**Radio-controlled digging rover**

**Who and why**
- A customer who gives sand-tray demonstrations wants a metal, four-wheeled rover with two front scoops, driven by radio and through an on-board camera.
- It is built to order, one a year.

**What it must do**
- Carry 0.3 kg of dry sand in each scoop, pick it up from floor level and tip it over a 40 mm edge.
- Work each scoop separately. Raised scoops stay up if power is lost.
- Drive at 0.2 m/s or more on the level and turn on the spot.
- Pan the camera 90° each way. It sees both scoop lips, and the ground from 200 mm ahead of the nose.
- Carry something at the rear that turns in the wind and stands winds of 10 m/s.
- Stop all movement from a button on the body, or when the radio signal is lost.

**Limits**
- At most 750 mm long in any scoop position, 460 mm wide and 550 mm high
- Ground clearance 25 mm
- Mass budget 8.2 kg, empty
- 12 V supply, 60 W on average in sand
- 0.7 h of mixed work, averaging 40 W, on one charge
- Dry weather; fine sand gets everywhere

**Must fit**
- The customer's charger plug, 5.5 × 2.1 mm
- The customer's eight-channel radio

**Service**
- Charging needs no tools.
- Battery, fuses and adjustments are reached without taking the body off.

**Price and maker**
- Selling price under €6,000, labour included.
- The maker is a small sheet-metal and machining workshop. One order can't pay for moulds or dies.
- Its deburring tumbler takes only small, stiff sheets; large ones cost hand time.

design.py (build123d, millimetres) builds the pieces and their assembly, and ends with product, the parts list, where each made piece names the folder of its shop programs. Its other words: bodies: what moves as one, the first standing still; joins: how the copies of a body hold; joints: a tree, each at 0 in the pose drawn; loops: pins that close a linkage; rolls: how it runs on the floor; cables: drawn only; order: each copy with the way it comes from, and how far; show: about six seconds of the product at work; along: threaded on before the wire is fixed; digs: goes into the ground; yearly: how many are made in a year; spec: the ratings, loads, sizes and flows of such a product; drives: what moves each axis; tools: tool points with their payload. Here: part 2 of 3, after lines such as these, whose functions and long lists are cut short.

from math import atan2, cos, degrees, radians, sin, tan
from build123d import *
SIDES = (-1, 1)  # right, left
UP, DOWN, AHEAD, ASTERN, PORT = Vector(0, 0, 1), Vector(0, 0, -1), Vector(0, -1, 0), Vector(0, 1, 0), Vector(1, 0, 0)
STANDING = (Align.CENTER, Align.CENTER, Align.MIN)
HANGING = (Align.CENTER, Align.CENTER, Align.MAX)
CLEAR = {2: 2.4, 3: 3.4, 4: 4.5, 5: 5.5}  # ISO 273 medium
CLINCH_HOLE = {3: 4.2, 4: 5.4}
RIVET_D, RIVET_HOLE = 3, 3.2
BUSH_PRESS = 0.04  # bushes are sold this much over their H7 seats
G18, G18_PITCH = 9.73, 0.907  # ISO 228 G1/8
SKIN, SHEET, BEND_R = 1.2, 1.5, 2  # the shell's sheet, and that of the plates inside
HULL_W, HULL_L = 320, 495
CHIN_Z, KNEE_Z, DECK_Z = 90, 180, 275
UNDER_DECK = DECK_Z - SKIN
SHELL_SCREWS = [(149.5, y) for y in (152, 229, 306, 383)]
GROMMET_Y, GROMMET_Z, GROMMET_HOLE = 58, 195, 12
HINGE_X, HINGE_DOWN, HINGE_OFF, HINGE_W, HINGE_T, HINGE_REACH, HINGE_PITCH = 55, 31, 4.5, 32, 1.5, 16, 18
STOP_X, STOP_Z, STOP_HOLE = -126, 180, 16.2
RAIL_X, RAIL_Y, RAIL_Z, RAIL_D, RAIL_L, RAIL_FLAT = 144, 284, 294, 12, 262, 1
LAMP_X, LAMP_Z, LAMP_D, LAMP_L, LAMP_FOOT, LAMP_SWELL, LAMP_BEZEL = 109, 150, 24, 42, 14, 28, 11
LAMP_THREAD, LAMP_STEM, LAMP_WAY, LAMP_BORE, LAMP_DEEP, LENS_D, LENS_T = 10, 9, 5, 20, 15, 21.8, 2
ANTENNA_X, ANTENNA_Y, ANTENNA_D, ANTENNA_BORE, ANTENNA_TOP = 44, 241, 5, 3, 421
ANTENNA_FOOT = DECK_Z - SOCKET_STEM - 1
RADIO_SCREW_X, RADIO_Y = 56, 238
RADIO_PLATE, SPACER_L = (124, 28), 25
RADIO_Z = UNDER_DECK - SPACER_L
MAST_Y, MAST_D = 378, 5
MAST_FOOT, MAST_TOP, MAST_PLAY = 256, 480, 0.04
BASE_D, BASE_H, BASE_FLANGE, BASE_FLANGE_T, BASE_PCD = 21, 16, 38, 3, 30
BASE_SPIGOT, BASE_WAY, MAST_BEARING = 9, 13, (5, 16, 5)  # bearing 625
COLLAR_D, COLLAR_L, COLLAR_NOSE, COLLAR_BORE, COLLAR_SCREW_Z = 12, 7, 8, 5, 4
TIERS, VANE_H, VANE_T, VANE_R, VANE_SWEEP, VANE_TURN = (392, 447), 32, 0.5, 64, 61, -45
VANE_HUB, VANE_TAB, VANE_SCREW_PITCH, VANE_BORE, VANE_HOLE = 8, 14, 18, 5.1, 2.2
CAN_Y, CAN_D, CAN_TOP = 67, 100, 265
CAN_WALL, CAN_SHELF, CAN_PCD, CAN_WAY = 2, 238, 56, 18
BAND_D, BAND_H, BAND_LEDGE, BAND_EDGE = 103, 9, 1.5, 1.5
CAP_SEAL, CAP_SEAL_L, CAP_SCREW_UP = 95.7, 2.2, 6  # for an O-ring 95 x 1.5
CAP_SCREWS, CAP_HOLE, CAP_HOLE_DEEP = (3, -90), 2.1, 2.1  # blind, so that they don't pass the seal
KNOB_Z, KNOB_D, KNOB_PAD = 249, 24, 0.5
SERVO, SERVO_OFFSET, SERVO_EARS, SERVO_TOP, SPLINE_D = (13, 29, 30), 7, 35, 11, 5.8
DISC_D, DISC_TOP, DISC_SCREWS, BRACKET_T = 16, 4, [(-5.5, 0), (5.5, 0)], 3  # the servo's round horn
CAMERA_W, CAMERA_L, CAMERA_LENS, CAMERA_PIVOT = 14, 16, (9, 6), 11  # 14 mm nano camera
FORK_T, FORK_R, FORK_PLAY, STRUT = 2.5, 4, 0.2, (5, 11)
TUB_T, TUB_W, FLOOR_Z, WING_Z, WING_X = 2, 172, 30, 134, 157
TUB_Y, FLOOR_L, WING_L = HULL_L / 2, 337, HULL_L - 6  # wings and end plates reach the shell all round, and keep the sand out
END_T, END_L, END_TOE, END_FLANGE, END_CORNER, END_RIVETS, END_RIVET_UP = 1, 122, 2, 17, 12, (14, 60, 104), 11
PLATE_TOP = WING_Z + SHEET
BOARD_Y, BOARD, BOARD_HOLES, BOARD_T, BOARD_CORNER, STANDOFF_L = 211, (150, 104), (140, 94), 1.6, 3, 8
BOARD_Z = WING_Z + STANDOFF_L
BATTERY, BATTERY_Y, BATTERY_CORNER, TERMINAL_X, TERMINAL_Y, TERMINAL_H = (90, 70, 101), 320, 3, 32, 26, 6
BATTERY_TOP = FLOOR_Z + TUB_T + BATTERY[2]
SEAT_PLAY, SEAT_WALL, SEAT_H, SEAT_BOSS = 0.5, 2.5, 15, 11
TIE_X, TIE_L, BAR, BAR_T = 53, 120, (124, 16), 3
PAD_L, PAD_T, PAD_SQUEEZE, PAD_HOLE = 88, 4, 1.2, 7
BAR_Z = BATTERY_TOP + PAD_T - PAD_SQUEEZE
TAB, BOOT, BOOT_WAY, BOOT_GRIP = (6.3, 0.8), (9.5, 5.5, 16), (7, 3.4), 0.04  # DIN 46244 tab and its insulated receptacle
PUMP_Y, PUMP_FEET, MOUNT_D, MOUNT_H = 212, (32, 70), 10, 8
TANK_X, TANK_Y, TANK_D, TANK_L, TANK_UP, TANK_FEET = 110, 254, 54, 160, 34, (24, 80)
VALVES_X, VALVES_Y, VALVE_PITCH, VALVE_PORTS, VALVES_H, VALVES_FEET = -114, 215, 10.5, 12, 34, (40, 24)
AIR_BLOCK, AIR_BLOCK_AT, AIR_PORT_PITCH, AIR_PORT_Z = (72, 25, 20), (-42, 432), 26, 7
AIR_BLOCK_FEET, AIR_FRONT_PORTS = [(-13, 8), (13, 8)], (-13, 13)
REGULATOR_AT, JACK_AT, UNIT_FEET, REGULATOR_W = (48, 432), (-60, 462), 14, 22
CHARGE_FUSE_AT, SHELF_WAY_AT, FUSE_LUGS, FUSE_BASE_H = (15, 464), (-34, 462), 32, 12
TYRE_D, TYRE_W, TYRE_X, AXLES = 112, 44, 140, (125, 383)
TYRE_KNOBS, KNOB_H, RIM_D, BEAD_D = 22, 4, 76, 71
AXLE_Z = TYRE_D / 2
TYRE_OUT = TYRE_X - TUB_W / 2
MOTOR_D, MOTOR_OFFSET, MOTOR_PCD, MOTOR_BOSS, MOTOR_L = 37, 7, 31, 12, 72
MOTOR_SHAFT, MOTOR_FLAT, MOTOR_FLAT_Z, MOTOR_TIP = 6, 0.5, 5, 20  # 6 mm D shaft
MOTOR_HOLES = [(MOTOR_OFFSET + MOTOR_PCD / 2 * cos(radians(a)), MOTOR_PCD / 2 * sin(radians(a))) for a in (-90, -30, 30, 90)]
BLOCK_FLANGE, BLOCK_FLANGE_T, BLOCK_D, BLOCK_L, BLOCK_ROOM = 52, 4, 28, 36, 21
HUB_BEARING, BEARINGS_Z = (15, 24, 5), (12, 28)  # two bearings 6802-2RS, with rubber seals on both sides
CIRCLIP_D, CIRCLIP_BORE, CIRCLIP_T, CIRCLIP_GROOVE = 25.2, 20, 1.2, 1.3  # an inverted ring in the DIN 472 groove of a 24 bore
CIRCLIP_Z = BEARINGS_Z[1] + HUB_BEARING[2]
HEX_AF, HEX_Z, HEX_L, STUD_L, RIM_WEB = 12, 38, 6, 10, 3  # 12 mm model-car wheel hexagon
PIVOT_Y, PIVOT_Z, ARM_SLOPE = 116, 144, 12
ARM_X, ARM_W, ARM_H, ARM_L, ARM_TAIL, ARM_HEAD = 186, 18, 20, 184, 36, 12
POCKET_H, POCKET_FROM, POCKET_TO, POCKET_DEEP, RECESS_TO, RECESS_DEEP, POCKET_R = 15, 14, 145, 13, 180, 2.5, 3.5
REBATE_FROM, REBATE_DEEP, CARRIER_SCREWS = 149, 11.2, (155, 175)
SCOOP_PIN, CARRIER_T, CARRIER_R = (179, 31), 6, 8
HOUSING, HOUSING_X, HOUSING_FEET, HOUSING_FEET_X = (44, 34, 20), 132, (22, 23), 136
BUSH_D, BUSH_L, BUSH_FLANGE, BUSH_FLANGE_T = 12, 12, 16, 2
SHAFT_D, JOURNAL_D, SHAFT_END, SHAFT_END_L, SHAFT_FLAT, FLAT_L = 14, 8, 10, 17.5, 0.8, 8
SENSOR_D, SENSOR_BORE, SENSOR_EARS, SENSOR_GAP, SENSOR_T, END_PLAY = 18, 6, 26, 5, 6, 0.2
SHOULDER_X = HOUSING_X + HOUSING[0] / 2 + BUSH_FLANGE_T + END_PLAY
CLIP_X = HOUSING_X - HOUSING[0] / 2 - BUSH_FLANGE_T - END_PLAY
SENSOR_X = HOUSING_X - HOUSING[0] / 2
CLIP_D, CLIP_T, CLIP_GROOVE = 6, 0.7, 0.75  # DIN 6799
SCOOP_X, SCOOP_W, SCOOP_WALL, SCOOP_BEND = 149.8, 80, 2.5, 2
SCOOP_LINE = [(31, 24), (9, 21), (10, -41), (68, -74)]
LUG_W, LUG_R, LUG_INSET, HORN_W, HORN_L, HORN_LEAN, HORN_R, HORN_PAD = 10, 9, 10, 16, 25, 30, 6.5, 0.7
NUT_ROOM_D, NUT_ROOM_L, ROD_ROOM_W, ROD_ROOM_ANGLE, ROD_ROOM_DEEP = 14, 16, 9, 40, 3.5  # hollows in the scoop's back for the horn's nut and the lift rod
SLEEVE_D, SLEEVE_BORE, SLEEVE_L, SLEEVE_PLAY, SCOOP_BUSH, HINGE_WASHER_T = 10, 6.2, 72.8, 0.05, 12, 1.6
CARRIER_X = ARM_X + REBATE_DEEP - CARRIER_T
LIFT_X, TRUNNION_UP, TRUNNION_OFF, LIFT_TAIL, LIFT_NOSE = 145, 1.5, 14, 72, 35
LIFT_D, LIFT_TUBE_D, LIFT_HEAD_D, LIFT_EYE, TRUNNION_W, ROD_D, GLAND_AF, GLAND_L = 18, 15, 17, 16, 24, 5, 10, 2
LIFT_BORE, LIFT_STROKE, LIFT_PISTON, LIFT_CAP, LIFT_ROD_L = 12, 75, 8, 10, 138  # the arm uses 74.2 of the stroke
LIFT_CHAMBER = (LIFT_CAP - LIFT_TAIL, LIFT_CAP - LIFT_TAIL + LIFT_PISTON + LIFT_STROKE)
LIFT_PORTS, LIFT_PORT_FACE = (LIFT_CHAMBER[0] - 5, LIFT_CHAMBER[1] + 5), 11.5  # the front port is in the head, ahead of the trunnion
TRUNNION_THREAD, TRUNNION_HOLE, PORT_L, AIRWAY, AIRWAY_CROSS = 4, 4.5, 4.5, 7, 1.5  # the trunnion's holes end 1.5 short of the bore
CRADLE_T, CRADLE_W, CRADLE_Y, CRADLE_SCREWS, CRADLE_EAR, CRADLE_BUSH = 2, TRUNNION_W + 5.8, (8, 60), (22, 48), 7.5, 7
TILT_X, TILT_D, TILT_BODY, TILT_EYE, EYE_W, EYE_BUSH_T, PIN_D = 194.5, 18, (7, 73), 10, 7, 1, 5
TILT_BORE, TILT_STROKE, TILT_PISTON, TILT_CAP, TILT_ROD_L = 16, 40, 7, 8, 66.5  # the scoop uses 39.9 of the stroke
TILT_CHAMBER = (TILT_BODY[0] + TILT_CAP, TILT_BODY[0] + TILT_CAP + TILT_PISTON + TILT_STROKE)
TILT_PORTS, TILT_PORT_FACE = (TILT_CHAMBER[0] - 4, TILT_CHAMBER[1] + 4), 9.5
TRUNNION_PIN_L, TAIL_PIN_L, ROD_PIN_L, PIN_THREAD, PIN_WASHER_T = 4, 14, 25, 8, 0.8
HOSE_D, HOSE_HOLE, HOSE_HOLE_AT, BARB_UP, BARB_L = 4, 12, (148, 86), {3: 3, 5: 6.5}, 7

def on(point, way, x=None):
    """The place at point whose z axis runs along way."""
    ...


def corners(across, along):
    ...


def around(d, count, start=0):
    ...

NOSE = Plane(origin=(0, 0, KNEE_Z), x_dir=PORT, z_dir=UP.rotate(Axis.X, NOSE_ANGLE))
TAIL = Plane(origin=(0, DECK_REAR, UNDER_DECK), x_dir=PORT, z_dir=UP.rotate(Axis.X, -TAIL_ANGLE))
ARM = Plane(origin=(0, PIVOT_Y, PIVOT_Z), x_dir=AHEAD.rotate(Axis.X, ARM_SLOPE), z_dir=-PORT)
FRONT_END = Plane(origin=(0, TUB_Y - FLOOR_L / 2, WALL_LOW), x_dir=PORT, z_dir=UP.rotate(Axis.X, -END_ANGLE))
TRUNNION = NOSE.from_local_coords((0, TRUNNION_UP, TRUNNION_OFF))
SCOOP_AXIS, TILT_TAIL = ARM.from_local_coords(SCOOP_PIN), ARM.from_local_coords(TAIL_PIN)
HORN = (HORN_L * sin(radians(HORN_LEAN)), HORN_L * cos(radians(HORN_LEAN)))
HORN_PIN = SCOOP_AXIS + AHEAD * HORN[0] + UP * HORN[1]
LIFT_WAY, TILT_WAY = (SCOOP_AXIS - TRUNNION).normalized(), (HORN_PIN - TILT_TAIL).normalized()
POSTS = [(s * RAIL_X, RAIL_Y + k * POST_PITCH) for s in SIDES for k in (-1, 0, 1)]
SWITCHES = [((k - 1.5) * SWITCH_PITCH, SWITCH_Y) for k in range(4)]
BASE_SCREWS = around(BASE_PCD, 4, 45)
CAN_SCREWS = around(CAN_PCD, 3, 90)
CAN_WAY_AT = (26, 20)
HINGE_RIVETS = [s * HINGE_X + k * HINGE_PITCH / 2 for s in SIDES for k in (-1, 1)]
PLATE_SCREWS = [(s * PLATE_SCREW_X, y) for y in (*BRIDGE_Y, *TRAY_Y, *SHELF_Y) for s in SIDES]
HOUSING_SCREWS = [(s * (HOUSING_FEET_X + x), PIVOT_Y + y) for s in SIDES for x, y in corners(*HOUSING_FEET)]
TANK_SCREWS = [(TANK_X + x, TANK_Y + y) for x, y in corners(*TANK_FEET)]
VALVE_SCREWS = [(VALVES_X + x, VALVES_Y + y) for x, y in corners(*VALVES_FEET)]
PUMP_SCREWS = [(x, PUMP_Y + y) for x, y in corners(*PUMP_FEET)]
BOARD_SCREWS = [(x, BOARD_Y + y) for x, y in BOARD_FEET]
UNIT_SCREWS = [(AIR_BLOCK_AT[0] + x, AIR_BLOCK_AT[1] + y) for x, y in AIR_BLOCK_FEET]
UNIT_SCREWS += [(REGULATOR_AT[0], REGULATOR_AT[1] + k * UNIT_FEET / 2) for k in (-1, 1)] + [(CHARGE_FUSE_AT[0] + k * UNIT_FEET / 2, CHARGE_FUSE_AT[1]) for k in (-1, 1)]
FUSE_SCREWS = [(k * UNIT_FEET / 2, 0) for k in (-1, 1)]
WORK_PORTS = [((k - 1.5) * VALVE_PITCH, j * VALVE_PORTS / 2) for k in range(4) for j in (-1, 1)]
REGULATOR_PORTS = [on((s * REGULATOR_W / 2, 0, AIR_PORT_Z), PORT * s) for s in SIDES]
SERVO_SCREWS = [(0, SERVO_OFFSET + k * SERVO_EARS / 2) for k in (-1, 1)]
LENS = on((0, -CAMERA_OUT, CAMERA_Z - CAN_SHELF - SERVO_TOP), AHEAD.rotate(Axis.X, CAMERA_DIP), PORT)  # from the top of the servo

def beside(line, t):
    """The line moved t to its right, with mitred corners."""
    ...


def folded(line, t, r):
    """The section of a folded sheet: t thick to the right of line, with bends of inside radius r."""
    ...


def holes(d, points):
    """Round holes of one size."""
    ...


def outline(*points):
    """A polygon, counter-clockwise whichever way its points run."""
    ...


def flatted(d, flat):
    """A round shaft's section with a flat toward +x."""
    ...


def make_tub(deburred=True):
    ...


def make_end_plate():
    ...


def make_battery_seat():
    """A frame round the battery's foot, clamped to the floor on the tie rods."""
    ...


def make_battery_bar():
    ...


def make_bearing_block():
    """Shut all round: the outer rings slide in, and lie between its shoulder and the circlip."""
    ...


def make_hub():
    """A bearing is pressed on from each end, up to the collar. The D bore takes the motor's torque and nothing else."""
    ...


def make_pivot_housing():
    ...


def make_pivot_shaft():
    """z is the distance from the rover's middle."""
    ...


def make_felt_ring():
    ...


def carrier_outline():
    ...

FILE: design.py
def make_carrier():
    with BuildPart() as carrier:
        with BuildSketch():
            add(carrier_outline())
            add(holes(SLEEVE_BORE, [SCOOP_PIN]), mode=Mode.SUBTRACT)
            add(holes(4, [(u, 0) for u in CARRIER_SCREWS]), mode=Mode.SUBTRACT)
        extrude(amount=CARRIER_T)
    return carrier.part


def make_hinge_sleeve():
    with BuildPart() as sleeve:
        Cylinder((SLEEVE_D - SLEEVE_PLAY) / 2, SLEEVE_L, align=STANDING)
        chamfer(sleeve.edges().filter_by(GeomType.CIRCLE), 0.3)
        Hole(SLEEVE_BORE / 2)
    return sleeve.part


def make_right_scoop():
    """x runs forward from the hinge, y up, z outward from the scoop's middle."""
    half, (top, back, heel, lip) = SCOOP_W / 2, SCOOP_LINE
    cheek = outline(*beside(SCOOP_LINE[::-1], SCOOP_WALL / 2))
    with BuildPart() as scoop:
        extrude(folded(SCOOP_LINE[::-1], SCOOP_WALL, SCOOP_BEND), half, both=True)
        with BuildSketch(Plane.XY.offset(half), Plane.XY.offset(SCOOP_WALL - half)):
            add(cheek)
        extrude(amount=-SCOOP_WALL)
        # The lip is bevelled on top
        floor = Plane(origin=lip, x_dir=Vector(heel) - Vector(lip), z_dir=UP)
        extrude(floor * outline((-1, -0.6), (8, -SCOOP_WALL), (8, -2 * SCOOP_WALL), (-1, -2 * SCOOP_WALL)), half - SCOOP_WALL, both=True, mode=Mode.SUBTRACT)
        # Walled hollows in the upper corner, for the lift rod when the scoop is rolled back and for the horn's nut
        with BuildSketch(mode=Mode.PRIVATE) as rod_room:
            with Locations(Rot(0, 0, ROD_ROOM_ANGLE) * Pos(0, -ROD_ROOM_DEEP)):
                Rectangle(2 * HORN_L, HORN_L, align=Align.MIN)
        for room, start, width in ((rod_room.sketch, LIFT_X - SCOOP_X - ROD_ROOM_W / 2, ROD_ROOM_W), (holes(NUT_ROOM_D, [HORN]), half - HORN_W - NUT_ROOM_L, NUT_ROOM_L)):
            with BuildSketch(Plane.XY.offset(start - SCOOP_WALL)):
                add(room)
                offset(amount=SCOOP_WALL)
                add(cheek, mode=Mode.INTERSECT)
            extrude(amount=width + 2 * SCOOP_WALL)
            extrude(Plane.XY.offset(start) * room, width, mode=Mode.SUBTRACT)
        # Hinge lugs and the horn for the tilt rod
        web = back[0] + SCOOP_WALL / 2
        with BuildSketch(mode=Mode.PRIVATE) as lug:
            Circle(LUG_R)
            add(outline((0, LUG_R), (0, -LUG_R), (web, -2 * LUG_R), (web, 2 * LUG_R)))
        extrude(Plane.XY.offset(LUG_INSET - half) * lug.sketch, LUG_W)
        with BuildSketch(Plane.XY.offset(half)):
            add(lug.sketch)
            SlotCenterPoint(Vector(HORN) / 2, HORN, 2 * HORN_R)
        extrude(amount=-HORN_W)
        extrude(Plane.XY.offset(half) * holes(9, [HORN]), HORN_PAD)
        extrude(holes(SCOOP_BUSH, [(0, 0)]), half, both=True, mode=Mode.SUBTRACT)
        extrude(Plane.XY.offset(half - HORN_W) * holes(PIN_D, [HORN]), HORN_W + HORN_PAD, mode=Mode.SUBTRACT)
    return scoop.part


def make_left_scoop():
    return mirror(make_right_scoop(), Plane.XY)


def make_cradle():
    """y runs up the nose from its lower fold."""
    half, (front, rear), fold = CRADLE_W / 2, CRADLE_Y, CRADLE_T + BEND_R
    with BuildPart() as cradle:
        extrude(Plane.XZ.offset(-front) * folded([(half, fold + 1), (half, 0), (-half, 0), (-half, fold + 1)], CRADLE_T, BEND_R), rear - front, dir=ASTERN)
        with BuildSketch(Plane.YZ.offset(half), Plane.YZ.offset(CRADLE_T - half)):
            add(outline((front, fold), (rear, fold), (rear, 9), (rear - 6, 15), (29, 15), (23, 9), (12, 9), (TRUNNION_UP + 6, TRUNNION_OFF + 4), (TRUNNION_UP, TRUNNION_OFF - CRADLE_EAR + 1)))
            add(holes(2 * CRADLE_EAR, [(TRUNNION_UP, TRUNNION_OFF)]))
            add(holes(CRADLE_BUSH, [(TRUNNION_UP, TRUNNION_OFF)]), mode=Mode.SUBTRACT)
        extrude(amount=-CRADLE_T)
        extrude(holes(CLEAR[3], [(0, y) for y in CRADLE_SCREWS]), CRADLE_T, mode=Mode.SUBTRACT)
    return cradle.part


# ---------------------------------------------------------------- standard parts

def turned(*points):
    """A round part from its half section (radius, z)."""
    with BuildPart() as part:
        revolve(Plane.XZ * outline(*points), Axis.Z)
    return part.part


def ring(bore, d, low, high):
    return turned((bore / 2, low), (d / 2, low), (d / 2, high), (bore / 2, high))


def hexagon(af, z=0):
    with BuildSketch(Plane.XY.offset(z)) as section:
        RegularPolygon(af / 2, 6, major_radius=False)
    return section.sketch


def make_cap_screw(d, length):  # ISO 4762
    head, key = {2: (3.8, 1.5), 3: (5.5, 2.5), 6: (10, 5)}[d]
    with BuildPart() as screw:
        Cylinder(head / 2, d, align=STANDING)
        chamfer(screw.edges().sort_by(Axis.Z)[-1], d / 10)
        Cylinder(d / 2, length, align=HANGING)
        extrude(hexagon(key, d), -0.55 * d, mode=Mode.SUBTRACT)
    return screw.part


def make_button_screw(d, length):  # ISO 7380
    head, key, height = 1.9 * d, {3: 2, 4: 2.5}[d], 0.55 * d
    with BuildPart() as screw:
        with BuildSketch(Plane.XZ):
            with BuildLine():
                rim = Polyline((0.4 * d, height), (0, height), (0, -length), (d / 2, -length), (d / 2, 0), (head / 2, 0), (head / 2, 0.08 * d))
                RadiusArc(rim @ 0, rim @ 1, 1.1 * d)
            make_face()
        revolve(axis=Axis.Z)
        extrude(hexagon(key, height), -0.35 * d, mode=Mode.SUBTRACT)
    return screw.part


def make_tapping_screw(length):  # pan head, 2.2
    with BuildPart() as screw:
        add(turned((0, -length), (0.2, -length), (1.1, 1.8 - length), (1.1, 0), (2.1, 0), (2.1, 1), (1.4, 1.8), (0, 1.8)))
        with Locations(Location((0, 0, 1.8)), Location((0, 0, 1.8), 90)):
            Box(2, 0.5, 1, align=HANGING, mode=Mode.SUBTRACT)
    return screw.part


def make_set_screw(d, length):  # ISO 4026
    with BuildPart() as screw:
        Cylinder(d / 2, length, align=HANGING)
        chamfer(screw.edges().sort_by(Axis.Z)[0], 0.12 * d)
        extrude(hexagon(d / 2), -0.4 * d, mode=Mode.SUBTRACT)
    return screw.part


def make_shoulder_screw(shoulder, thread):  # after ISO 7379, 5 mm shoulder and M4
    with BuildPart() as screw:
        r = PIN_D / 2 - 0.015
        add(turned((0, 3.5), (4, 3.5), (4.5, 3), (4.5, 0), (r, 0), (r, -shoulder), (2, -shoulder), (2, -shoulder - thread), (0, -shoulder - thread)))
        extrude(hexagon(2.5, 3.5), -2, mode=Mode.SUBTRACT)
    return screw.part


def make_nut(d, af, height, collar=0):  # ISO 4032 and 4035; with a collar, ISO 10511
    with BuildPart() as nut:
        extrude(hexagon(af), height)
        if collar:
            add(turned((0, height), (0.47 * af, height), (0.4 * af, height + collar), (0, height + collar)))
        Hole(d / 2)
    return nut.part


def make_clinch_nut(d):
    body, height = {3: (6.3, 1.5), 4: (7.9, 2)}[d]
    return turned((d / 2, -0.9), (CLINCH_HOLE[d] / 2, -0.9), (CLINCH_HOLE[d] / 2, 0), (body / 2, 0), (body / 2, height), (d / 2, height))


def make_rivet(grip):
    with BuildPart() as rivet:
        with BuildSketch(Plane.XZ):
            with BuildLine():
                shank = Polyline((2.6, 0), (RIVET_D / 2, 0), (RIVET_D / 2, -grip), (2.6, -grip))
                axis = Line((0, 1.8), (0, -grip - 1.8))
                TangentArc(axis @ 0, shank @ 0, tangent=(1, 0))
                TangentArc(axis @ 1, shank @ 1, tangent=(1, 0))
            make_face()
        revolve(axis=Axis.Z)
    return rivet.part


def make_e_clip():  # DIN 6799
    with BuildPart() as clip:
        with BuildSketch():
            Circle(6)
            Circle(CLIP_D / 2, mode=Mode.SUBTRACT)
            add(outline((0, -2.6), (7, -2.6), (7, 2.6), (0, 2.6)), mode=Mode.SUBTRACT)
        extrude(amount=CLIP_T)
    return clip.part


def make_circlip():  # inverted, as it lies in its groove: no lugs stand inward, so it bears on the outer ring alone
    with BuildPart() as clip:
        with BuildSketch():
            Circle(CIRCLIP_D / 2)
            Circle(CIRCLIP_BORE / 2, mode=Mode.SUBTRACT)
            with PolarLocations((CIRCLIP_D + CIRCLIP_BORE) / 4, 2, -20, 40, endpoint=True):
                Circle(0.6, mode=Mode.SUBTRACT)
            Rectangle(CIRCLIP_D, 4.4, align=(Align.MIN, Align.CENTER), mode=Mode.SUBTRACT)
        extrude(amount=CIRCLIP_T)
    return clip.part


def make_bush(bore, d, length, flange, thick):
    """A flanged plain bush: the flange stands on z = 0."""
    r = (d + BUSH_PRESS) / 2
    return turned((bore / 2, -length), (r, -length), (r, 0), (flange / 2, 0), (flange / 2, thick), (bore / 2, thick))


def make_grommet(t):
    r = GROMMET_HOLE / 2
    return turned((r - 1.5, 1.5), (r + 1, 1.5), (r + 2, 0), (r, 0), (r, -t), (r + 2, -t), (r + 1, -t - 1.5), (r - 1.5, -t - 1.5))


def make_o_ring():
    with BuildPart() as seal:
        Torus(95 / 2 + 0.75, 0.75)
    return seal.part


def make_thumb_screw():
    with BuildPart() as screw:
        Cylinder(KNOB_D / 2, 4, align=STANDING)
        chamfer(screw.edges().filter_by(GeomType.CIRCLE), 0.5)
        with PolarLocations(KNOB_D / 2, 30):
            Box(0.7, 0.7, 4, rotation=(0, 0, 45), align=STANDING, mode=Mode.SUBTRACT)
        Cylinder(5 / 2, 8, align=HANGING)
    return screw.part


def make_spacer():
    with BuildPart() as spacer:
        extrude(hexagon(5.5), SPACER_L)
        with Locations(on((0, 0, 0), DOWN), on((0, 0, SPACER_L), UP)):
            Hole(3 / 2, 9)
    return spacer.part


# ---------------------------------------------------------------- bought units

def make_tyre():
    r, low, high, middle = TYRE_D / 2 - KNOB_H, TYRE_OUT - TYRE_W, TYRE_OUT, TYRE_OUT - TYRE_W / 2
    with BuildPart() as tyre:
        with BuildSketch(Plane.XZ) as section:
            add(outline((BEAD_D / 2, low + 3), (RIM_D / 2 + 0.5, low + 3), (RIM_D / 2 + 2, low), (r, low), (r, high), (RIM_D / 2 + 2, high), (RIM_D / 2 + 0.5, high - 3), (BEAD_D / 2, high - 3)))
            fillet(section.vertices().group_by(Axis.X)[-1], 7)
            with Locations((BEAD_D / 2, middle)):
                RectangleRounded(2 * (r - 3) - BEAD_D, TYRE_W - 12, 4, mode=Mode.SUBTRACT)
        revolve(axis=Axis.Z)
        for row, across in enumerate((-18, -9, 0, 9, 18)):
            with BuildSketch(Plane.XY.offset(middle + across)):
                with PolarLocations(TYRE_D / 2 - 4, TYRE_KNOBS, row % 2 * 180 / TYRE_KNOBS):
                    Rectangle(10, 7.5)
                Circle(TYRE_D / 2 - (abs(across) > 10), mode=Mode.INTERSECT)
                Circle(r - 2.5 - (abs(across) > 10) * 2, mode=Mode.SUBTRACT)
            extrude(amount=3, both=True)
    return tyre.part


def make_rim():
    low, high, bead, web = TYRE_OUT - TYRE_W + 3, TYRE_OUT - 3, BEAD_D / 2, HEX_Z + HEX_L
    with BuildPart() as rim:
        add(turned((CLEAR[4] / 2, web + RIM_WEB), (8, web + RIM_WEB), (10, high), (14, high), (28, high - 3), (bead - 3, high - 2), (bead - 1, high + 2), (RIM_D / 2, high + 2), (RIM_D / 2, high),
                   (bead, high), (bead, low), (RIM_D / 2, low), (RIM_D / 2, low - 2), (bead - 2, low - 2), (bead - 2, high - 5.5), (28, high - 5.5), (14, high - 3), (10, web), (10, HEX_Z + 0.5),
                   (CLEAR[4] / 2, HEX_Z + 0.5)))
        extrude(hexagon(HEX_AF + 0.05, HEX_Z), HEX_L, mode=Mode.SUBTRACT)
        with PolarLocations(22, 6):
            Hole(5.5)
    return rim.part


def make_gearmotor():
    with BuildPart() as motor:
        with Locations((MOTOR_OFFSET, 0, -TUB_T)):
            Cylinder(MOTOR_D / 2, 26, align=HANGING)
            Cylinder(35 / 2, MOTOR_L - 15, align=HANGING)
            Cylinder(33 / 2, MOTOR_L, align=HANGING)
        with Locations((0, 0, -TUB_T)):
            Cylinder(MOTOR_BOSS / 2, 6, align=STANDING)
            Cylinder(MOTOR_SHAFT / 2 + 0.02, 20, mode=Mode.SUBTRACT)
        with Locations((MOTOR_OFFSET, 0, -TUB_T)), PolarLocations(MOTOR_PCD / 2, 6, 30):
            Hole(3 / 2, 4.5)
    return motor.part


def make_motor_shaft():
    with BuildPart() as shaft:
        with Locations((0, 0, MOTOR_FLAT_Z)):
            Cylinder(MOTOR_SHAFT / 2, MOTOR_FLAT_Z + TUB_T + 10, align=HANGING)
        extrude(Plane.XY.offset(MOTOR_FLAT_Z) * flatted(MOTOR_SHAFT, MOTOR_FLAT), MOTOR_TIP - MOTOR_FLAT_Z)
    return shaft.part


def air_space(bore, chamber, ports, nose, way, face, thread):
    """The inside of a cylinder: its chamber, the rod's gland, and the way from each port through its cap."""
    with BuildPart() as space:
        add(ring(0, bore, *chamber))
        add(ring(0, AIRWAY, ports[0] - 1, ports[1] + 1))
        add(ring(0, ROD_D + 0.04, ports[1], nose))
        with Locations(*[on(way * face + UP * z, way) for z in ports]):
            Cylinder(thread / 2, PORT_L, align=HANGING)
            Cylinder(AIRWAY_CROSS / 2, face, align=HANGING)
    return space.part


def make_lift_cylinder():
    """z runs from the trunnion toward the rod's eye; the ports face +x."""
    r, tube, head, face, (back, front) = LIFT_D / 2, LIFT_TUBE_D / 2, LIFT_HEAD_D / 2, LIFT_NOSE - GLAND_L, LIFT_CHAMBER
    with BuildPart() as barrel:
        add(turned((0, -LIFT_TAIL), (r - 1, -LIFT_TAIL), (r, 1 - LIFT_TAIL), (r, back), (r - 0.4, back), (r - 0.4, -22), (r, -22), (r, 4), (tube, 5),
                   (tube, front), (head, front), (head, face - 1), (head - 1, face), (0, face)))
        extrude(hexagon(GLAND_AF, face), GLAND_L)
        Cylinder(5, TRUNNION_W, rotation=(0, 90, 0))
        extrude(Plane.YZ * holes(8, [(0, z) for z in LIFT_PORTS]), LIFT_PORT_FACE)
        with Locations(*[on((s * TRUNNION_W / 2, 0, 0), PORT * s) for s in SIDES]):
            Hole(4 / 2, TRUNNION_HOLE)
        add(air_space(LIFT_BORE, LIFT_CHAMBER, LIFT_PORTS, LIFT_NOSE, PORT, LIFT_PORT_FACE, 5), mode=Mode.SUBTRACT)
    return barrel.part


def make_rod(length, bore, piston, eye, pin):
    """A piston and its rod, which ends in an eye about x at the origin."""
    with BuildPart() as rod:
        Cylinder(ROD_D / 2, length, align=HANGING)
        add(ring(0, bore - 0.04, -length, piston - length))
        Cylinder(eye / 2, EYE_W, rotation=(0, 90, 0))
        Cylinder(pin / 2 + EYE_BUSH_T, EYE_W, rotation=(0, 90, 0), mode=Mode.SUBTRACT)
    return rod.part


def make_eye_bush(pin):
    return ring(pin + 0.02, pin + 2 * EYE_BUSH_T + BUSH_PRESS, -EYE_W / 2, EYE_W / 2)


def make_tilt_cylinder():
    """z runs from the tail pin toward the rod's eye; the ports face +y."""
    r, face, (tail, nose), (back, front) = TILT_D / 2, TILT_BODY[1] - GLAND_L, TILT_BODY, TILT_CHAMBER
    with BuildPart() as barrel:
        add(turned((0, tail), (r - 1, tail), (r, tail + 1), (r, back), (r - 0.2, back), (r - 0.2, front), (r, front), (r, face - 1), (r - 1, face), (0, face)))
        extrude(hexagon(GLAND_AF, face), GLAND_L)
        with BuildSketch(Plane.YZ):
            Circle(TILT_EYE / 2)
            Rectangle(TILT_EYE, tail, align=(Align.CENTER, Align.MIN))
            Circle(PIN_D / 2 + 0.01, mode=Mode.SUBTRACT)
        extrude(amount=EYE_W / 2, both=True)
        extrude(Plane.XZ * holes(5.5, [(0, z) for z in TILT_PORTS]), -TILT_PORT_FACE)
        add(air_space(TILT_BORE, TILT_CHAMBER, TILT_PORTS, nose, ASTERN, TILT_PORT_FACE, 3), mode=Mode.SUBTRACT)
    return barrel.part


def make_elbow(d):
    with BuildPart() as elbow:
        extrude(hexagon(d + 2), d / 2 - 0.5)
        Cylinder(d / 2 + 0.5, BARB_UP[d] + 2, align=STANDING)
        Cylinder(d / 2, 3.5, align=HANGING)
        extrude(Plane.YZ * holes(3, [(0, BARB_UP[d])]), BARB_L)
    return elbow.part


def make_fitting(length):
    """Straight push-in fitting or flow control, M5 to 4 mm hose."""
    with BuildPart() as fitting:
        extrude(hexagon(8), 4)
        add(turned((0, -4), (2.5, -4), (2.5, 0), (4, 0), (4, length - 2), (3, length - 2), (3, length - 1), (4, length - 1), (4, length), (0, length)))
    return fitting.part


def g18_stem():
    with BuildPart() as stem:
        extrude(hexagon(14), 6)
        Cylinder(G18 / 2, 6, align=HANGING)
    return stem.part


def make_relief_valve():
    with BuildPart() as valve:
        add(g18_stem())
        add(turned((0, 6), (6, 6), (6, 26), (2, 28), (2, 32), (4, 32), (4, 34), (0, 34)))
    return valve.part


def make_pressure_switch():
    with BuildPart() as switch:
        add(g18_stem())
        add(turned((0, 6), (6, 6), (6, 8), (9.5, 10), (9.5, 30), (7, 33), (0, 33)))
        with Locations((0, -3, 33), (0, 3, 33)):
            Box(4.8, 0.8, 7, align=STANDING)
    return switch.part


def make_gauge():
    with BuildPart() as gauge:
        add(g18_stem())
        add(turned((0, 6), (5, 6), (5, 10), (12.5, 10), (12.5, 22), (11.5, 22), (11.5, 21), (0, 21)))
    return gauge.part


def make_bleed_valve():
    with BuildPart() as valve:
        extrude(hexagon(8), 9)
        add(turned((0, -4), (2.5, -4), (2.5, 0), (2, 9), (2, 12), (5, 12), (5, 16), (0, 16)))
    return valve.part


def make_regulator():
    with BuildPart() as regulator:
        Box(REGULATOR_W, REGULATOR_W, 22, align=STANDING)
        add(turned((0, 22), (7, 22), (7, 30), (9, 30), (9, 46), (8, 47), (0, 47)))
        with Locations(*REGULATOR_PORTS):
            Hole(5 / 2, 5)
        extrude(holes(3, [(0, k * UNIT_FEET / 2) for k in (-1, 1)]), 8, mode=Mode.SUBTRACT)
    return regulator.part


def make_fuse_holder():
    with BuildPart() as holder:
        Box(14, 42, FUSE_BASE_H, align=STANDING)
        Box(6, 19, 24, align=STANDING)
        with Locations((0, 0, FUSE_BASE_H)), GridLocations(0, FUSE_LUGS, 1, 2):
            Box(*TAB, 8, align=STANDING)
        extrude(holes(3, [(0, k * UNIT_FEET / 2) for k in (-1, 1)]), 8, mode=Mode.SUBTRACT)
    return holder.part


def make_tab_boot():
    """A push-on receptacle in its insulating sleeve; the lead comes in at the top."""
    with BuildPart() as boot:
        with BuildSketch():
            RectangleRounded(*BOOT[:2], 1.5)
            Rectangle(TAB[0], TAB[1] - BOOT_GRIP, mode=Mode.SUBTRACT)
        extrude(amount=BOOT[2])
        with Locations((0, 0, TERMINAL_H)):
            Box(*BOOT_WAY, BOOT[2], align=STANDING, mode=Mode.SUBTRACT)
    return boot.part


def make_jack():
    return turned((0, -13), (3.25, -13), (3.25, -8), (4, -8), (4, 0), (5, 0), (5, 2), (2.8, 2), (2.8, -7), (1, -7), (1, 1), (0, 1))


def make_tank():
    with BuildPart() as tank:
        with Locations(on((0, 0, TANK_UP), ASTERN)):
            Cylinder(TANK_D / 2, TANK_L)
        fillet(tank.edges().filter_by(GeomType.CIRCLE), 20)
        with Locations(on((0, TANK_L / 2, TANK_UP), ASTERN)):
            Cylinder(6, 8)
        with GridLocations(0, TANK_FEET[1], 1, 2):
            Box(TANK_FEET[0] + 10, 10, 14, align=STANDING)
        extrude(holes(4, corners(*TANK_FEET)), 8, mode=Mode.SUBTRACT)
        with Locations(on((0, TANK_L / 2 + 4, TANK_UP), ASTERN)):
            Hole(5 / 2, 5)
    return tank.part


def make_valve_island():
    with BuildPart() as island:
        Box(VALVES_FEET[0] + 8, VALVES_FEET[1] + 16, 16, align=STANDING)
        with Locations((0, 0, 16)), GridLocations(VALVE_PITCH, 0, 4, 1):
            Box(10, 44, VALVES_H - 16, align=STANDING)
            Box(9.6, 96, 14, align=STANDING)
        with Locations((0, 52, 16)):  # plug of the eight coils
            Box(4 * VALVE_PITCH, 8, 10, align=STANDING)
        extrude(Plane.XY.offset(VALVES_H) * holes(5, WORK_PORTS), -5, mode=Mode.SUBTRACT)
        with Locations(on((0, VALVES_FEET[1] / 2 + 8, 8), ASTERN)):
            Hole(5 / 2, 5)
        extrude(holes(3, corners(*VALVES_FEET)), 8, mode=Mode.SUBTRACT)
    return island.part


def make_compressor():
    with BuildPart() as pump:
        Box(PUMP_FEET[0] + 12, PUMP_FEET[1] + 12, 6, align=STANDING)
        with Locations(on((0, 15, 23), AHEAD)):
            Cylinder(18, 62, align=STANDING)
        with Locations((0, 29, 6)):
            Box(34, 28, 36, align=STANDING)
            Cylinder(11, 52, align=STANDING)
        with Locations((0, 29, 44)), Locations(*[(0, 0, 3.5 * k) for k in range(4)]):
            Cylinder(14, 1.5, align=STANDING)
        with Locations((0, 29, 58)):
            Box(26, 26, 12, align=STANDING)
        with Locations(on((-13, 29, 64), -PORT)):
            Hole(5 / 2, 5)
        extrude(holes(3, corners(*PUMP_FEET)), 6, mode=Mode.SUBTRACT)
    return pump.part


def make_rubber_mount():
    return turned((1.5, 0), (MOUNT_D / 2, 0), (MOUNT_D / 2, MOUNT_H), (1.5, MOUNT_H), (1.5, MOUNT_H + 5), (0, MOUNT_H + 5), (0, 5), (1.5, 5))


def make_battery():
    with BuildPart() as battery:
        Box(*BATTERY, align=STANDING)
        fillet(battery.edges().filter_by(Axis.Z), BATTERY_CORNER)
        with Locations(*[(s * TERMINAL_X, TERMINAL_Y, BATTERY[2]) for s in SIDES]):
            Box(*TAB, TERMINAL_H, align=STANDING)
    return battery.part


def make_arm_sensor():
    """z runs inward from the pivot housing's face."""
    with BuildPart() as sensor:
        with BuildSketch(Plane.XY.offset(SENSOR_GAP)):
            Circle(SENSOR_D / 2)
        extrude(amount=SENSOR_T)
        with BuildSketch(Plane.XY.offset(SENSOR_GAP)):
            SlotCenterToCenter(SENSOR_EARS, 7)
        extrude(amount=2)
        ears = [(k * SENSOR_EARS / 2, 0) for k in (-1, 1)]
        extrude(holes(6.4, ears), SENSOR_GAP)
        extrude(holes(CLEAR[3], ears) + holes(9.1, [(0, 0)]), SENSOR_GAP + SENSOR_T, mode=Mode.SUBTRACT)
    return sensor.part


def make_sensor_rotor():
    with BuildPart() as rotor:
        Cylinder(9 / 2, SENSOR_T, align=STANDING)
        extrude(flatted(SENSOR_BORE + 0.05, SHAFT_FLAT), SENSOR_T, mode=Mode.SUBTRACT)
    return rotor.part


def make_servo():
    """The origin lies on the output's axis, under the ears."""
    with BuildPart() as servo:
        with Locations((0, SERVO_OFFSET, SERVO_TOP)):
            Box(*SERVO, align=HANGING)
        with Locations((0, SERVO_OFFSET)):
            Box(SERVO[0], SERVO_EARS + 5, 2, align=STANDING)
        extrude(holes(CLEAR[2], SERVO_SCREWS), 2, mode=Mode.SUBTRACT)
        with Locations((0, 0, SERVO_TOP)):
            Hole(SPLINE_D / 2 + 0.03, 6)
    return servo.part


def make_servo_horn():
    """The servo's output with its round horn."""
    with BuildPart() as horn:
        add(turned((0, -6), (SPLINE_D / 2, -6), (SPLINE_D / 2, 0.5), (DISC_D / 2, 0.5), (DISC_D / 2, DISC_TOP), (0, DISC_TOP)))
        extrude(holes(2, DISC_SCREWS), DISC_TOP, mode=Mode.SUBTRACT)
    return horn.part


def make_camera():
    """The origin lies on the tip of the lens."""
    d, length = CAMERA_LENS
    with BuildPart() as camera:
        with BuildSketch(Plane.XY.offset(-length)):
            RectangleRounded(CAMERA_W, CAMERA_W, 1.5)
        extrude(amount=length - CAMERA_L)
        add(turned((0, -length), (d / 2, -length), (d / 2, -0.4), (d / 2 - 0.4, 0), (d / 2 - 1, 0), (d / 2 - 1.4, -0.6), (0, 0)))
        with Locations(*[on((s * CAMERA_W / 2, 0, -CAMERA_PIVOT), PORT * s) for s in SIDES]):
            Hole(2 / 2, 4)
    return camera.part


def make_module(length, width, height):
    with BuildPart() as module:
        Box(length, width, height, align=STANDING)
        fillet(module.edges().filter_by(Axis.Z), 2)
        chamfer(module.edges().group_by(Axis.Z)[-1], 0.8)
    return module.part


def make_led_module():
    with BuildPart() as module:
        Cylinder(LAMP_BORE / 2 - 0.1, 5, align=STANDING)
        with Locations((0, 0, 5)), PolarLocations(5.5, 4, 45):
            add(turned((0, 0), (2.5, 0), (2.5, 4), (2, 5.5), (1, 6.3), (0, 6.5)))
    return module.part


def make_toggle():
    """The origin lies on the skin."""
    with BuildPart() as switch:
        with Locations((0, 0, -SKIN)):
            Box(16, 26, 16, align=HANGING)
            Cylinder(6, 11, align=STANDING)
        with Locations((0, -8, -SKIN - 16), (0, 8, -SKIN - 16)):
            Box(6.3, 0.8, 7, align=HANGING)
        with Locations(Location((0, 0, 6), (-10, 0, 0))):
            Cone(1.8, 2.8, 13, align=STANDING)
            with Locations((0, 0, 14)):
                Sphere(3.4)
    return switch.part


def make_stop_button():
    with BuildPart() as button:
        add(turned((0, -26), (7, -26), (7, -12), (8, -12), (8, 0), (10, 0), (10, 4), (5, 4), (5, 9), (15, 9), (15, 14), (10, 17), (0, 18)))
        with Locations((0, -3, -26), (0, 3, -26)):
            Box(2.8, 0.5, 6, align=HANGING)
    return button.part


def hinge_leaf(way, level):
    """The section of a leaf that runs from the pin's axis toward way, level above the skin."""
    with BuildSketch(Plane.YZ) as leaf:
        add(outline((0, level - HINGE_OFF), (way * (HINGE_REACH + 5), level - HINGE_OFF), (way * (HINGE_REACH + 5), level + HINGE_T - HINGE_OFF), (0, level + HINGE_T - HINGE_OFF)))
    return leaf.sketch


def make_hinge_foot():
    with BuildPart() as foot:
        extrude(hinge_leaf(-1, 0), HINGE_W / 2, both=True)
        Cylinder(3.2, HINGE_W, rotation=(0, 90, 0))
        Box(HINGE_W / 2 + 0.1, 9, 10, mode=Mode.SUBTRACT)
        Cylinder(1.5, HINGE_W, rotation=(0, 90, 0))
        extrude(holes(RIVET_HOLE, [(k * HINGE_PITCH / 2, -HINGE_REACH) for k in (-1, 1)]), -HINGE_OFF, mode=Mode.SUBTRACT)
    return foot.part


def make_hinge_flap():
    with BuildPart() as flap:
        extrude(hinge_leaf(1, SKIN), HINGE_W / 2, both=True)
        with Locations((-HINGE_W / 2, 0), (HINGE_W / 2, 0)):
            Box(HINGE_W / 2, 9, 10, mode=Mode.SUBTRACT)
        Cylinder(3.2, HINGE_W / 2, rotation=(0, 90, 0))
        Cylinder(1.5, HINGE_W / 2, rotation=(0, 90, 0), mode=Mode.SUBTRACT)
        extrude(holes(RIVET_HOLE, [(k * HINGE_PITCH / 2, HINGE_REACH) for k in (-1, 1)]), -HINGE_OFF, mode=Mode.SUBTRACT)
    return flap.part


# ---------------------------------------------------------------- places: right before left, front before rear

def level(points, z, way=UP):
    return [on((x, y, z), way, PORT) for x, y in points]


def outward(point, x, way=1, clock=UP):
    """On both sides, x from the middle on the cross axis through point; z points outward (way 1) or inward."""
    return [on(Vector(point) + PORT * s * x, PORT * s * way, clock) for s in SIDES]


def each(frames, *places):
    return [frame * place for frame in frames for place in places]


HOME, OVER = [Location()], Rot(180, 0, 0)
WHEELS = [on((s * TUB_W / 2, y, AXLE_Z), PORT * s, UP) for y in AXLES for s in SIDES]

ENDS = [Location(FRONT_END), Pos(0, 2 * TUB_Y) * Rot(0, 0, 180) * Location(FRONT_END)]
END_RIVET_PLACES = each(ENDS, *[on((s * TUB_W / 2, -y, END_RIVET_UP), PORT * s) for s in SIDES for y in END_RIVETS])
PIVOT = ARM.origin
SHAFTS = outward(PIVOT, 0, clock=-ARM.y_dir)
SENSORS = outward(PIVOT, SENSOR_X, -1, ASTERN)
CRADLES = [Location(NOSE) * Pos(s * LIFT_X, 0) for s in SIDES]
LIFTS = [on(TRUNNION + PORT * s * LIFT_X, LIFT_WAY, PORT * s) for s in SIDES]
TILTS = [on(TILT_TAIL + PORT * s * TILT_X, TILT_WAY, PORT) for s in SIDES]
LAMPS = [on((s * LAMP_X, 0, LAMP_Z), AHEAD, PORT) for s in SIDES]
HINGES = [Location(TAIL) * Pos(s * HINGE_X, HINGE_DOWN, HINGE_OFF) for s in SIDES]
VANE_TIERS = [Location((0, MAST_Y, z), VANE_TURN) for z in TIERS]
COLLARS = [Pos(0, MAST_Y, DECK_Z + BASE_H) * Rot(0, 0, 90), Pos(0, MAST_Y, DECK_Z - BASE_SPIGOT) * OVER]
CAN, HEAD, SERVO_SEAT = Pos(0, CAN_Y, PLATE_TOP), Pos(0, CAN_Y, CAN_TOP), Pos(0, CAN_Y, CAN_SHELF)
CAMERA = SERVO_SEAT * Pos(0, 0, SERVO_TOP) * LENS
BLOCK, REGULATOR = Pos(*AIR_BLOCK_AT, PLATE_TOP), Pos(*REGULATOR_AT, PLATE_TOP)
PUMP, TANK, ISLAND = Pos(0, PUMP_Y, FLOOR_Z + TUB_T + MOUNT_H), Pos(TANK_X, TANK_Y, WING_Z), Pos(VALVES_X, VALVES_Y, WING_Z)
STOP = on((STOP_X, HULL_L, STOP_Z), ASTERN, PORT)
FUSE, CHARGE_FUSE = Location((0, BATTERY_Y, BAR_Z + BAR_T), 90), Location((*CHARGE_FUSE_AT, PLATE_TOP), 90)
TERMINALS = [Pos(s * TERMINAL_X, BATTERY_Y + TERMINAL_Y, BATTERY_TOP) for s in SIDES]
FUSE_TABS = each([FUSE, CHARGE_FUSE], *[Pos(0, k * FUSE_LUGS / 2, FUSE_BASE_H) for k in (-1, 1)])
TIES = [(s * TIE_X, BATTERY_Y) for s in SIDES]
SHELL_FEET = [(s * x, y) for s in SIDES for x, y in SHELL_SCREWS]
RADIO_POSTS = [(s * RADIO_SCREW_X, RADIO_Y) for s in SIDES]
BASE_POINTS = [(x, MAST_Y + y) for x, y in BASE_SCREWS]
SCOOP_OUT, SCOOP_IN = SCOOP_X + SCOOP_W / 2, SCOOP_X - SCOOP_W / 2 + LUG_INSET
WING_UNDER = WING_Z - TUB_T
ROD_PIN_X = TILT_X + EYE_W / 2 + 0.5
PIN_ENDS = [on(p + PORT * s * x, PORT * -s, UP) for s in SIDES for p, x in ((TILT_TAIL, ARM_X + ARM_W - TAIL_PIN_L), (HORN_PIN, ROD_PIN_X - ROD_PIN_L))]
BARB_WAYS = (Vector(0, 1, -0.2), -LIFT_WAY)

PLACES = {
    "Tub": HOME,
    "End plate": ENDS,
    "Tub rivet": END_RIVET_PLACES,
    "Wing clinch nut": level(PLATE_SCREWS, WING_UNDER, DOWN),
    "Floor clinch nut": level(TIES, FLOOR_Z, DOWN),
    "Gearmotor": WHEELS,
    "Motor shaft": WHEELS,
    "Bearing block": WHEELS,
    "Motor screw": each(WHEELS, *[Pos(x, y, BLOCK_FLANGE_T) for x, y in MOTOR_HOLES]),
    "Hub outer ring": each(WHEELS, *[Pos(0, 0, z) for z in BEARINGS_Z]),
    "Hub inner ring": each(WHEELS, *[Pos(0, 0, z) for z in BEARINGS_Z]),
    "Hub": WHEELS,
    "Hub circlip": each(WHEELS, Pos(0, 0, CIRCLIP_Z + CIRCLIP_GROOVE - CIRCLIP_T)),
    "Rim": WHEELS,
    "Tyre": WHEELS,
    "Wheel nut": each(WHEELS, Pos(0, 0, HEX_Z + HEX_L + RIM_WEB)),
    "Pivot housing": [on((s * HOUSING_X, PIVOT_Y, WING_Z), UP, PORT * s) for s in SIDES],
    "Housing screw": level(HOUSING_SCREWS, WING_UNDER, DOWN),
    "Pivot bush": each(SHAFTS, Pos(0, 0, SENSOR_X + HOUSING[0]), Pos(0, 0, SENSOR_X) * OVER),
    "Felt ring": outward(PIVOT, SHOULDER_X - END_PLAY),
    "Pivot shaft": SHAFTS,
    "Shaft clip": outward(PIVOT, CLIP_X, -1, DOWN),
    "Arm sensor": SENSORS,
    "Sensor rotor": each(SHAFTS, Pos(0, 0, SENSOR_X - SENSOR_GAP - SENSOR_T)),
    "Sensor screw": each(SENSORS, *[Pos(k * SENSOR_EARS / 2, 0, SENSOR_GAP + 2) for k in (-1, 1)]),
    "Compressor": [PUMP],
    "Rubber mount": level(PUMP_SCREWS, FLOOR_Z + TUB_T),
    "Mount screw": level(PUMP_SCREWS, FLOOR_Z, DOWN),
    "Battery": [Pos(0, BATTERY_Y, FLOOR_Z + TUB_T)],
    "Tie rod": level(TIES, FLOOR_Z - 2 + TIE_L),
    "Battery seat": [Pos(0, BATTERY_Y, FLOOR_Z + TUB_T)],
    "Jam nut": level(TIES, FLOOR_Z + TUB_T + SEAT_H),
    "Battery bar": [Pos(0, BATTERY_Y, BAR_Z)],
    "Battery pad": [Pos(0, BATTERY_Y, BAR_Z - PAD_T)],
    "Tie nut": level(TIES, BAR_Z + BAR_T),
    "Bridge": [Pos(0, 0, WING_Z)],
    "Tray": [Pos(0, 0, WING_Z)],
    "Shelf": [Pos(0, 0, WING_Z)],
    "Plate screw": level(PLATE_SCREWS, PLATE_TOP),
    "Standoff": level(BOARD_SCREWS, WING_Z),
    "Controller": [Pos(0, BOARD_Y, BOARD_Z)],
    "Board screw": level(BOARD_SCREWS, BOARD_Z + BOARD_T),
    "Tank": [TANK],
    "Tank screw": level(TANK_SCREWS, WING_UNDER, DOWN),
    "Valve island": [ISLAND],
    "Valve screw": level(VALVE_SCREWS, WING_UNDER, DOWN),
    "Flow control": each([ISLAND], *level(WORK_PORTS, VALVES_H)),
    "Air block": [BLOCK],
    "Relief valve": [BLOCK * Pos(-AIR_PORT_PITCH, 0, AIR_BLOCK[2])],
    "Pressure switch": [BLOCK * Pos(AIR_PORT_PITCH, 0, AIR_BLOCK[2])],
    "Gauge": [BLOCK * Pos(0, 0, AIR_BLOCK[2])],
    "Bleed valve": [BLOCK * on((-AIR_BLOCK[0] / 2, 0, AIR_PORT_Z), -PORT)],
    "Block fitting": each([BLOCK], *[on((x, -AIR_BLOCK[1] / 2, AIR_PORT_Z), AHEAD) for x in AIR_FRONT_PORTS], on((AIR_BLOCK[0] / 2, 0, AIR_PORT_Z), PORT)),
    "Regulator": [REGULATOR],
    "Regulator fitting": each([REGULATOR], *REGULATOR_PORTS),
    "Compressor fitting": [PUMP * on((-13, 29, 64), -PORT)],
    "Tank fitting": [TANK * on((0, TANK_L / 2 + 4, TANK_UP), ASTERN)],
    "Supply fitting": [ISLAND * on((0, VALVES_FEET[1] / 2 + 8, 8), ASTERN, PORT)],
    "Fuse holder": [FUSE],
    "Fuse screw": each([Pos(0, BATTERY_Y)], *level(FUSE_SCREWS, BAR_Z, DOWN)),
    "Charging fuse holder": [CHARGE_FUSE],
    "Tab boot": TERMINALS + FUSE_TABS,
    "Shelf grommet": level([SHELF_WAY_AT], PLATE_TOP),
    "Unit screw": level(UNIT_SCREWS, WING_Z, DOWN),
    "Charging socket": [Pos(*JACK_AT, PLATE_TOP)],
    "Charging socket nut": level([JACK_AT], WING_Z, DOWN),
    "Wing grommet": level([(s * HOSE_HOLE_AT[0], HOSE_HOLE_AT[1]) for s in SIDES], WING_Z),
    "Canister": [CAN],
    "Canister insert": each([CAN], *level(CAN_SCREWS, 0, DOWN)),
    "Canister screw": each([CAN], *level(CAN_SCREWS, -SHEET, DOWN)),
    "Bridge grommet": each([CAN], *level([CAN_WAY_AT], 0)),
    "Servo": [SERVO_SEAT],
    "Servo horn": [SERVO_SEAT * Pos(0, 0, SERVO_TOP)],
    "Servo screw": each([SERVO_SEAT], *level(SERVO_SCREWS, 2)),
    "Camera bracket": [SERVO_SEAT * Pos(0, 0, SERVO_TOP)],
    "Horn screw": each([SERVO_SEAT], *level(DISC_SCREWS, SERVO_TOP + DISC_TOP + BRACKET_T)),
    "Camera": [CAMERA],
    "Camera screw": each([CAMERA], *[on((s * ((CAMERA_W + FORK_PLAY) / 2 + FORK_T), 0, -CAMERA_PIVOT), PORT * s) for s in SIDES]),
    "Video transmitter": [SERVO_SEAT * Pos(0, -26)],
    "Band": [HEAD],
    "Thumb screw": outward((0, CAN_Y, KNOB_Z), CAN_D / 2 + KNOB_PAD),
    "Cap": [HEAD * Pos(0, 0, BAND_LEDGE)],
    "Cap seal": [HEAD * Pos(0, 0, BAND_LEDGE + CAP_SEAL_L / 2)],
    "Cap screw": each([HEAD], *[on((x, y, CAP_SCREW_UP), (x, y, 0)) for x, y in around(BAND_D, *CAP_SCREWS)]),
    "Trim": [Location(NOSE)],
    "Hull skin": HOME,
    "Right side": HOME,
    "Left side": HOME,
    "Side clinch nut": level(SHELL_FEET, WING_Z + SKIN),
    "Shell screw": level(SHELL_FEET, WING_UNDER, DOWN),
    "Side grommet": outward((0, GROMMET_Y, GROMMET_Z), HULL_W / 2),
    "Rail clinch nut": level(POSTS, UNDER_DECK - SKIN, DOWN),
    "Skin clinch nut": each(CRADLES, *level([(0, y) for y in CRADLE_SCREWS], -SKIN, DOWN)),
    "Deck": [Pos(0, 0, UNDER_DECK)],
    "Deck clinch nut": level(BASE_POINTS, UNDER_DECK, DOWN),
    "Rail post": level(POSTS, DECK_Z),
    "Rail": [Location((s * RAIL_X, RAIL_Y, RAIL_Z), 90) for s in SIDES],
    "Rail screw": level(POSTS, RAIL_Z + RAIL_D / 2 - RAIL_FLAT),
    "Lamp housing": LAMPS,
    "Lamp nut": each(LAMPS, Pos(0, 0, -SKIN) * OVER),
    "LED module": each(LAMPS, Pos(0, 0, LAMP_L - LAMP_DEEP)),
    "Lamp lens": each(LAMPS, Pos(0, 0, LAMP_L - LENS_T)),
    "Toggle switch": level([SWITCHES[k] for k in (0, 1, 3)], UNDER_DECK),  # lamps, air, main
    "Start switch": level([SWITCHES[2]], UNDER_DECK),
    "Switch nut": level(SWITCHES, UNDER_DECK),
    "Stop button": [STOP],
    "Stop nut": [STOP * Pos(0, 0, -SKIN) * OVER],
    "Antenna socket": [Pos(ANTENNA_X, ANTENNA_Y, DECK_Z)],
    "Antenna nut": [on((ANTENNA_X, ANTENNA_Y, UNDER_DECK), DOWN, ASTERN)],
    "Antenna tube": [Pos(ANTENNA_X, ANTENNA_Y, ANTENNA_FOOT)],
    "Spacer": level(RADIO_POSTS, RADIO_Z),
    "Deck screw": level(RADIO_POSTS, DECK_Z),
    "Radio plate": [Pos(0, RADIO_Y, RADIO_Z - SHEET)],
    "Radio screw": level(RADIO_POSTS, RADIO_Z - SHEET, DOWN),
    "Receiver": [Pos(0, RADIO_Y, RADIO_Z)],
    "Hatch": HOME,
    "Hinge foot": HINGES,
    "Hinge flap": HINGES,
    "Skin rivet": each([Location(TAIL)], *level([(x, HINGE_DOWN - HINGE_REACH) for x in HINGE_RIVETS], HINGE_T)),
    "Hatch rivet": each([Location(TAIL)], *level([(x, HINGE_DOWN + HINGE_REACH) for x in HINGE_RIVETS], SKIN + HINGE_T)),
    "Mast base": [Pos(0, MAST_Y, DECK_Z)],
    "Base screw": level(BASE_POINTS, DECK_Z + BASE_FLANGE_T),
    "Mast outer ring": each(COLLARS, Pos(0, 0, -MAST_BEARING[2])),
    "Mast inner ring": each(COLLARS, Pos(0, 0, -MAST_BEARING[2])),
    "Bearing spacer": [Pos(0, MAST_Y, DECK_Z - BASE_SPIGOT + MAST_BEARING[2])],
    "Mast": [Location((0, MAST_Y, MAST_FOOT), VANE_TURN)],
    "Mast collar": COLLARS,
    "Collar set screw": each(COLLARS, on(((MAST_D - MAST_PLAY) / 2 + 3, 0, COLLAR_SCREW_Z), PORT)),
    "Vane hub": VANE_TIERS,
    "Vane": each(VANE_TIERS, Rot(0, 0, 0), Rot(0, 0, 180)),
    "Vane screw": each(VANE_TIERS, *[on((0, -VANE_HUB / 2 - VANE_T, k * VANE_SCREW_PITCH / 2), AHEAD) for k in (-1, 1)]),
    "Vane nut": each(VANE_TIERS, *[on((0, VANE_HUB / 2 + VANE_T, k * VANE_SCREW_PITCH / 2), ASTERN) for k in (-1, 1)]),
    "Cradle": CRADLES,
    "Cradle screw": each(CRADLES, *level([(0, y) for y in CRADLE_SCREWS], CRADLE_T)),
    "Cradle bush": each(CRADLES, *[on((k * (CRADLE_W / 2 - CRADLE_T), TRUNNION_UP, TRUNNION_OFF), PORT * -k) for k in (-1, 1)]),
    "Lift cylinder": LIFTS,
    "Lift rod": each(LIFTS, Pos(0, 0, (SCOOP_AXIS - TRUNNION).length)),
    "Lift eye bush": outward(SCOOP_AXIS, LIFT_X),
    "Trunnion screw": each(LIFTS, *[on((k * (TRUNNION_W / 2 + TRUNNION_PIN_L), 0, 0), PORT * k) for k in (-1, 1)]),
    "Lift elbow": [on(TRUNNION + LIFT_WAY * z + PORT * s * (LIFT_X + LIFT_PORT_FACE), PORT * s, way) for s in SIDES for z, way in zip(LIFT_PORTS, BARB_WAYS)],
    "Right arm": [Pos(-ARM_X, 0) * Location(ARM)],
    "Left arm": [Pos(ARM_X, 0) * Location(ARM)],
    "Arm washer": outward(PIVOT, ARM_X + ARM_W),
    "Arm screw": outward(PIVOT, ARM_X + ARM_W + 1),
    "Arm set screw": each(SHAFTS, on((SHAFT_END / 2 - 0.01 - SHAFT_FLAT + 6, 0, ARM_X + ARM_W / 2), PORT)),
    "Carrier": [Pos(x, 0) * Location(ARM) for x in (-CARRIER_X, CARRIER_X + CARRIER_T)],
    "Carrier screw": [on(ARM.from_local_coords((u, 0)) + PORT * s * (ARM_X + ARM_W - RECESS_DEEP), PORT * s) for s in SIDES for u in CARRIER_SCREWS],
    "Hinge sleeve": outward(SCOOP_AXIS, CARRIER_X, -1),
    "Hinge bolt": outward(SCOOP_AXIS, CARRIER_X + CARRIER_T),
    "Hinge washer": outward(SCOOP_AXIS, CARRIER_X - SLEEVE_L, -1),
    "Hinge nut": outward(SCOOP_AXIS, CARRIER_X - SLEEVE_L - HINGE_WASHER_T, -1),
    "Right scoop": [on(SCOOP_AXIS - PORT * SCOOP_X, -PORT, AHEAD)],
    "Left scoop": [on(SCOOP_AXIS + PORT * SCOOP_X, -PORT, AHEAD)],
    "Scoop bush": each(outward(SCOOP_AXIS, 0), Pos(0, 0, SCOOP_OUT), Pos(0, 0, SCOOP_IN) * OVER),
    "Tilt cylinder": TILTS,
    "Tilt rod": each(TILTS, Pos(0, 0, (HORN_PIN - TILT_TAIL).length)),
    "Tilt eye bush": outward(HORN_PIN, TILT_X),
    "Tail screw": outward(TILT_TAIL, ARM_X + ARM_W),
    "Tail washer": PIN_ENDS[::2],
    "Tail nut": each(PIN_ENDS[::2], Pos(0, 0, PIN_WASHER_T)),
    "Rod screw": outward(HORN_PIN, ROD_PIN_X),
    "Rod washer": PIN_ENDS[1::2],
    "Rod nut": each(PIN_ENDS[1::2], Pos(0, 0, PIN_WASHER_T)),
    "Tilt elbow": [tilt * on((0, TILT_PORT_FACE, z), ASTERN, (-s, 0, -1)) for s, tilt in zip(SIDES, TILTS) for z in TILT_PORTS],
}


def copies(name, piece):
    return [place * piece for place in PLACES[name]]


if __name__ == "__main__":
    assembly = Compound(children=[
        *copies("Tub", make_tub()),  # Tub
        *copies("End plate", make_end_plate()),  # End plate
        *copies("Tub rivet", make_rivet(TUB_T + END_T)),  # Tub rivet
        *copies("Wing clinch nut", make_clinch_nut(4)),  # Wing clinch nut
        *copies("Floor clinch nut", make_clinch_nut(4)),  # Floor clinch nut
        *copies("Gearmotor", make_gearmotor()),  # Gearmotor
        *copies("Motor shaft", make_motor_shaft()),  # Motor shaft
        *copies("Bearing block", make_bearing_block()),  # Bearing block
        *copies("Motor screw", make_cap_screw(3, 10)),  # Motor screw
        *copies("Hub outer ring", ring(18.4, HUB_BEARING[1], 0, HUB_BEARING[2])),  # Hub outer ring
        *copies("Hub inner ring", ring(HUB_BEARING[0], 17.9, 0, HUB_BEARING[2])),  # Hub inner ring
        *copies("Hub", make_hub()),  # Hub
        *copies("Hub circlip", make_circlip()),  # Hub circlip
        *copies("Rim", make_rim()),  # Rim
        *copies("Tyre", make_tyre()),  # Tyre
        *copies("Wheel nut", make_nut(4, 7, 3.2, 1.8)),  # Wheel nut
        *copies("Pivot housing", make_pivot_housing()),  # Pivot housing
        *copies("Housing screw", make_button_screw(4, 10)),  # Housing screw
        *copies("Pivot bush", make_bush(JOURNAL_D, BUSH_D, BUSH_L - BUSH_FLANGE_T, BUSH_FLANGE, BUSH_FLANGE_T)),  # Pivot bush
        *copies("Felt ring", make_felt_ring()),  # Felt ring
        *copies("Pivot shaft", make_pivot_shaft()),  # Pivot shaft
        *copies("Shaft clip", make_e_clip()),  # Shaft clip
        *copies("Arm sensor", make_arm_sensor()),  # Arm sensor
        *copies("Sensor rotor", make_sensor_rotor()),  # Sensor rotor
        *copies("Sensor screw", make_cap_screw(3, 12)),  # Sensor screw
        *copies("Compressor", make_compressor()),  # Compressor
        *copies("Rubber mount", make_rubber_mount()),  # Rubber mount
        *copies("Mount screw", make_button_screw(3, 6)),  # Mount screw
        *copies("Battery", make_battery()),  # Battery
        *copies("Tie rod", ring(0, 4, -TIE_L, 0)),  # Tie rod
        *copies("Battery seat", make_battery_seat()),  # Battery seat
        *copies("Jam nut", make_nut(4, 7, 3.2)),  # Jam nut
        *copies("Battery bar", make_battery_bar()),  # Battery bar
